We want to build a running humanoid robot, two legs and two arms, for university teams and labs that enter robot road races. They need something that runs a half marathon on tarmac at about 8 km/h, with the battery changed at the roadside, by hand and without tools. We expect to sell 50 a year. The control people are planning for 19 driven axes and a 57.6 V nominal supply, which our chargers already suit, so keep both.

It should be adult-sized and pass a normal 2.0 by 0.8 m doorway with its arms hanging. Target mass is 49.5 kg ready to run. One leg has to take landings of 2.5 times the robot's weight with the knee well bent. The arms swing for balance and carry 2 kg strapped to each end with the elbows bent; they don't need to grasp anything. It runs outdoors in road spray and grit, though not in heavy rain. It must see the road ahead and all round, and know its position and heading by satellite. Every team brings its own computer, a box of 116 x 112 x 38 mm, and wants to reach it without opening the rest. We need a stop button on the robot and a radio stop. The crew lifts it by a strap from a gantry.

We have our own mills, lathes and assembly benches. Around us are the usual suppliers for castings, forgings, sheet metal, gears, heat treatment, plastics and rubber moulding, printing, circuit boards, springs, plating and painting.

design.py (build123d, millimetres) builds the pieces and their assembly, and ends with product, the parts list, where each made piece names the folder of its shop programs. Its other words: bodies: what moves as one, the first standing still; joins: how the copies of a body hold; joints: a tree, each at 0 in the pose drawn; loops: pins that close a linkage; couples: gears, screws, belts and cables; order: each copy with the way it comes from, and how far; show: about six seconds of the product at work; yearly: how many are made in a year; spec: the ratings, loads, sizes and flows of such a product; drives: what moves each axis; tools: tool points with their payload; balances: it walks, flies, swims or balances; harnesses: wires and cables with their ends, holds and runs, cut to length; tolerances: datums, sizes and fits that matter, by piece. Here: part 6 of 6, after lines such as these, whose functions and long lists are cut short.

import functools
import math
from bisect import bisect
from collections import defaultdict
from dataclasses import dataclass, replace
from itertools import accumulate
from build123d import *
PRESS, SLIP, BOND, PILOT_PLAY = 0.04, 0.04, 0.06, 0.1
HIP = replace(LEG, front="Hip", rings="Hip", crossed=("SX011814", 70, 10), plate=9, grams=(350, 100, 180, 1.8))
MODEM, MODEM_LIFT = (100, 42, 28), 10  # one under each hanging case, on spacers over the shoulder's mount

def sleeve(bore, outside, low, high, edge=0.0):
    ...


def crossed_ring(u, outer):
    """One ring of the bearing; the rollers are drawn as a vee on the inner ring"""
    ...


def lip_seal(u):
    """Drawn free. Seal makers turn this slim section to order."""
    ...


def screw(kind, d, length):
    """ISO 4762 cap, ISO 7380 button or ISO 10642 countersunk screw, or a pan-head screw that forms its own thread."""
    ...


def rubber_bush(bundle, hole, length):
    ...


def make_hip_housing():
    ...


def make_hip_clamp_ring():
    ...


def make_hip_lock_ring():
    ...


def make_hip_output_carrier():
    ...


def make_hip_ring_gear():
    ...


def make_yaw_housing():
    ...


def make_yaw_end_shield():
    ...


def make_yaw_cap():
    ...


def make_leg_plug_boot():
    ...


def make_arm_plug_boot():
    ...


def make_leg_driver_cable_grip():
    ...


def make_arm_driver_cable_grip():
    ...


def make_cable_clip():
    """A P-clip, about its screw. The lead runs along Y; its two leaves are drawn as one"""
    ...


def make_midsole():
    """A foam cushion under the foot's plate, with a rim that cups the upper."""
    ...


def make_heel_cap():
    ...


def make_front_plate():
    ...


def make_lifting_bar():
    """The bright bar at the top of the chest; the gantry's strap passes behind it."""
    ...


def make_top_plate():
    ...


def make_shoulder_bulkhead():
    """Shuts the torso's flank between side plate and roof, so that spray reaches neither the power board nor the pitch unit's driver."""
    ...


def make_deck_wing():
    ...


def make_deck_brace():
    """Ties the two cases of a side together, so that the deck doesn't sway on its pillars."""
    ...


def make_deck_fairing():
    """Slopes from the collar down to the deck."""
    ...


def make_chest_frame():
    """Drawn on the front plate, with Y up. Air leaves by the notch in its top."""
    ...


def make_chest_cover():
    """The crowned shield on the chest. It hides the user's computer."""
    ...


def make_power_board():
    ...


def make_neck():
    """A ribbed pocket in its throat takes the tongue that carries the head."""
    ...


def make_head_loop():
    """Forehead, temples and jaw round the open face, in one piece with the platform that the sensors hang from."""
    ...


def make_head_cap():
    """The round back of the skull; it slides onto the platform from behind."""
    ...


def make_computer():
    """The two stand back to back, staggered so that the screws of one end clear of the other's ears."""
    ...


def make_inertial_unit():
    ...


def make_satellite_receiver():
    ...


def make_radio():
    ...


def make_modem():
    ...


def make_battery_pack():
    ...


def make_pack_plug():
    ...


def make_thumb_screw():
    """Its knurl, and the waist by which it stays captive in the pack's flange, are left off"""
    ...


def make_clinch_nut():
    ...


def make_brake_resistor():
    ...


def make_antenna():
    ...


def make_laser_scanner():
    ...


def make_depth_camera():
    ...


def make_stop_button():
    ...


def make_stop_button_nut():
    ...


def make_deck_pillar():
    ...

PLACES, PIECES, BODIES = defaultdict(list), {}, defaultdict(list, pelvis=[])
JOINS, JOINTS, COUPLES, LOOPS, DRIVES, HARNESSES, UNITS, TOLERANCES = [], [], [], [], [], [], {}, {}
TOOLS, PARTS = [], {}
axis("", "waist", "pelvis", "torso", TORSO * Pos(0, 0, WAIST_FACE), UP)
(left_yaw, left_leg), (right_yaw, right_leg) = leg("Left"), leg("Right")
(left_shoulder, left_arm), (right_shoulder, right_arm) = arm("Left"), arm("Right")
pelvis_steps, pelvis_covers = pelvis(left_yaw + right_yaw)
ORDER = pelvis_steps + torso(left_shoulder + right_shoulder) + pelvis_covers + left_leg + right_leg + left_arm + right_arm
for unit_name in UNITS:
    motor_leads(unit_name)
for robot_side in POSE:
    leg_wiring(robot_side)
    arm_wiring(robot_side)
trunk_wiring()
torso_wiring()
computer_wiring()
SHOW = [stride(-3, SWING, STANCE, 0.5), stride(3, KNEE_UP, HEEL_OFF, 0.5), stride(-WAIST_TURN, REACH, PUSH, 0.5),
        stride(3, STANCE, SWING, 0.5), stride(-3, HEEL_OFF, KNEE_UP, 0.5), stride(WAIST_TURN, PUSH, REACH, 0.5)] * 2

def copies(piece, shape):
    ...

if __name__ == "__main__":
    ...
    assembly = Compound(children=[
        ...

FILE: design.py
        *copies("Power board", make_power_board()),  # Power board
        *copies("Button screw M3x10", screw("ISO7380", 3, 10)),  # Button screw M3x10
        *copies("Inertial unit", make_inertial_unit()),  # Inertial unit
        *copies("Button screw M3x5", screw("ISO7380", 3, 5)),  # Button screw M3x5
        *copies("Stop button", make_stop_button()),  # Stop button
        *copies("Stop button nut", make_stop_button_nut()),  # Stop button nut
        *copies("Grommet 9.8x14x4", rubber_bush(9.8, 14, 4)),  # Grommet 9.8x14x4
        *copies("Button screw M3x8", screw("ISO7380", 3, 8)),  # Button screw M3x8
        *copies("Top plate", make_top_plate()),  # Top plate
        *copies("Head loop", make_head_loop()),  # Head loop
        *copies("Depth camera", make_depth_camera()),  # Depth camera
        *copies("Button screw M3x6", screw("ISO7380", 3, 6)),  # Button screw M3x6
        *copies("Laser scanner", make_laser_scanner()),  # Laser scanner
        *copies("Head cap", make_head_cap()),  # Head cap
        *copies("Tapping screw 3.5x13", screw("TAPPING", 3.5, 13)),  # Tapping screw 3.5x13
        *copies("Neck", make_neck()),  # Neck
        *copies("Tapping screw 3.5x16", screw("TAPPING", 3.5, 16)),  # Tapping screw 3.5x16
        *copies("Deck wing", make_deck_wing()),  # Deck wing
        *copies("Antenna", make_antenna()),  # Antenna
        *copies("Flat screw M3x8", screw("ISO10642", 3, 8)),  # Flat screw M3x8
        *copies("Radio", make_radio()),  # Radio
        *copies("Deck pillar", make_deck_pillar()),  # Deck pillar
        *copies("Bright button screw M4x10", screw("ISO7380", 4, 10)),  # Bright button screw M4x10
        *copies("Satellite receiver", make_satellite_receiver()),  # Satellite receiver
        *copies("Tapping screw 3.5x19", screw("TAPPING", 3.5, 19)),  # Tapping screw 3.5x19
        *copies("Front plate", make_front_plate()),  # Front plate
        *copies("Lifting bar", make_lifting_bar()),  # Lifting bar
        *copies("Computer", make_computer()),  # Computer
        *copies("Button screw M5x10", screw("ISO7380", 5, 10)),  # Button screw M5x10
        *copies("Chest frame", make_chest_frame()),  # Chest frame
        *copies("Chest cover", make_chest_cover()),  # Chest cover
        *copies("Battery pack", make_battery_pack()),  # Battery pack
        *copies("Pack plug", make_pack_plug()),  # Pack plug
        *copies("Thumb screw M4x8", make_thumb_screw()),  # Thumb screw M4x8
        *copies("Clinch nut M4", make_clinch_nut()),  # Clinch nut M4
        *copies("Brake resistor", make_brake_resistor()),  # Brake resistor
        *copies("Hip housing", make_hip_housing()),  # Hip housing
        *copies("Hip clamp ring", make_hip_clamp_ring()),  # Hip clamp ring
        *copies("Hip lock ring", make_hip_lock_ring()),  # Hip lock ring
        *copies("Hip output carrier", make_hip_output_carrier()),  # Hip output carrier
        *copies("Hip ring gear", make_hip_ring_gear()),  # Hip ring gear
        *copies("Leg plug boot", make_leg_plug_boot()),  # Leg plug boot
        *copies("Arm plug boot", make_arm_plug_boot()),  # Arm plug boot
        *copies("Hip output bearing outer ring", crossed_ring(HIP, outer=True)),  # Hip output bearing outer ring
        *copies("Hip output bearing inner ring", crossed_ring(HIP, outer=False)),  # Hip output bearing inner ring
        *copies("Hip lip seal", lip_seal(HIP)),  # Hip lip seal
        *copies("Flat screw M5x20", screw("ISO10642", 5, 20)),  # Flat screw M5x20
        *copies("Flat screw M2x6", screw("ISO10642", 2, 6)),  # Flat screw M2x6
        *copies("Thrust washer 13x19x1", sleeve(13 + PILOT_PLAY, 19, 0, 1)),  # Thrust washer 13x19x1
        *copies("Thrust washer 8x19x1", sleeve(8 + PILOT_PLAY, 19, 0, 1)),  # Thrust washer 8x19x1
        *copies("Thrust washer 10x13.5x1", sleeve(10 + PILOT_PLAY, 13.5, 0, 1)),  # Thrust washer 10x13.5x1
        *copies("Leg driver cable grip", make_leg_driver_cable_grip()),  # Leg driver cable grip
        *copies("Arm driver cable grip", make_arm_driver_cable_grip()),  # Arm driver cable grip
        *copies("Cable clip", make_cable_clip()),  # Cable clip
        *copies("Shoulder bulkhead", make_shoulder_bulkhead()),  # Shoulder bulkhead
        *copies("Grommet 4.5x14x6", rubber_bush(4.5, 14, 6)),  # Grommet 4.5x14x6
        *copies("Grommet 3.5x14x6", rubber_bush(3.5, 14, 6)),  # Grommet 3.5x14x6
        *copies("Cap screw M3x16", screw("ISO4762", 3, 16)),  # Cap screw M3x16
        *copies("Yaw housing", make_yaw_housing()),  # Yaw housing
        *copies("Yaw end shield", make_yaw_end_shield()),  # Yaw end shield
        *copies("Yaw cap", make_yaw_cap()),  # Yaw cap
        *copies("Midsole", make_midsole()),  # Midsole
        *copies("Heel cap", make_heel_cap()),  # Heel cap
        *copies("Modem", make_modem()),  # Modem
        *copies("Spacer 3.2x6x10", sleeve(3.2, 6, 0, MODEM_LIFT)),  # Spacer 3.2x6x10
        *copies("Deck brace", make_deck_brace()),  # Deck brace
        *copies("Deck fairing", make_deck_fairing()),  # Deck fairing
        *copies("Bright button screw M3x5", screw("ISO7380", 3, 5)),  # Bright button screw M3x5
        *copies("Bright cap screw M3x6", screw("ISO4762", 3, 6)),  # Bright cap screw M3x6
    ])

product = {
    "name": "Running humanoid robot, 19 axes, race version",
    "yearly": 50,
    "pieces": PIECES,
    "bodies": BODIES,
    "joins": JOINS,
    "joints": JOINTS,
    "loops": LOOPS,
    "couples": COUPLES,
    "drives": DRIVES,
    "tools": TOOLS,
    "balances": True,  # it has no brakes, and folds when the drives are cut
    "harnesses": HARNESSES,
    "tolerances": TOLERANCES,
    "order": ORDER,
    "show": SHOW,
    "spec": {"grams": 49500, "volts": 57.6},
}
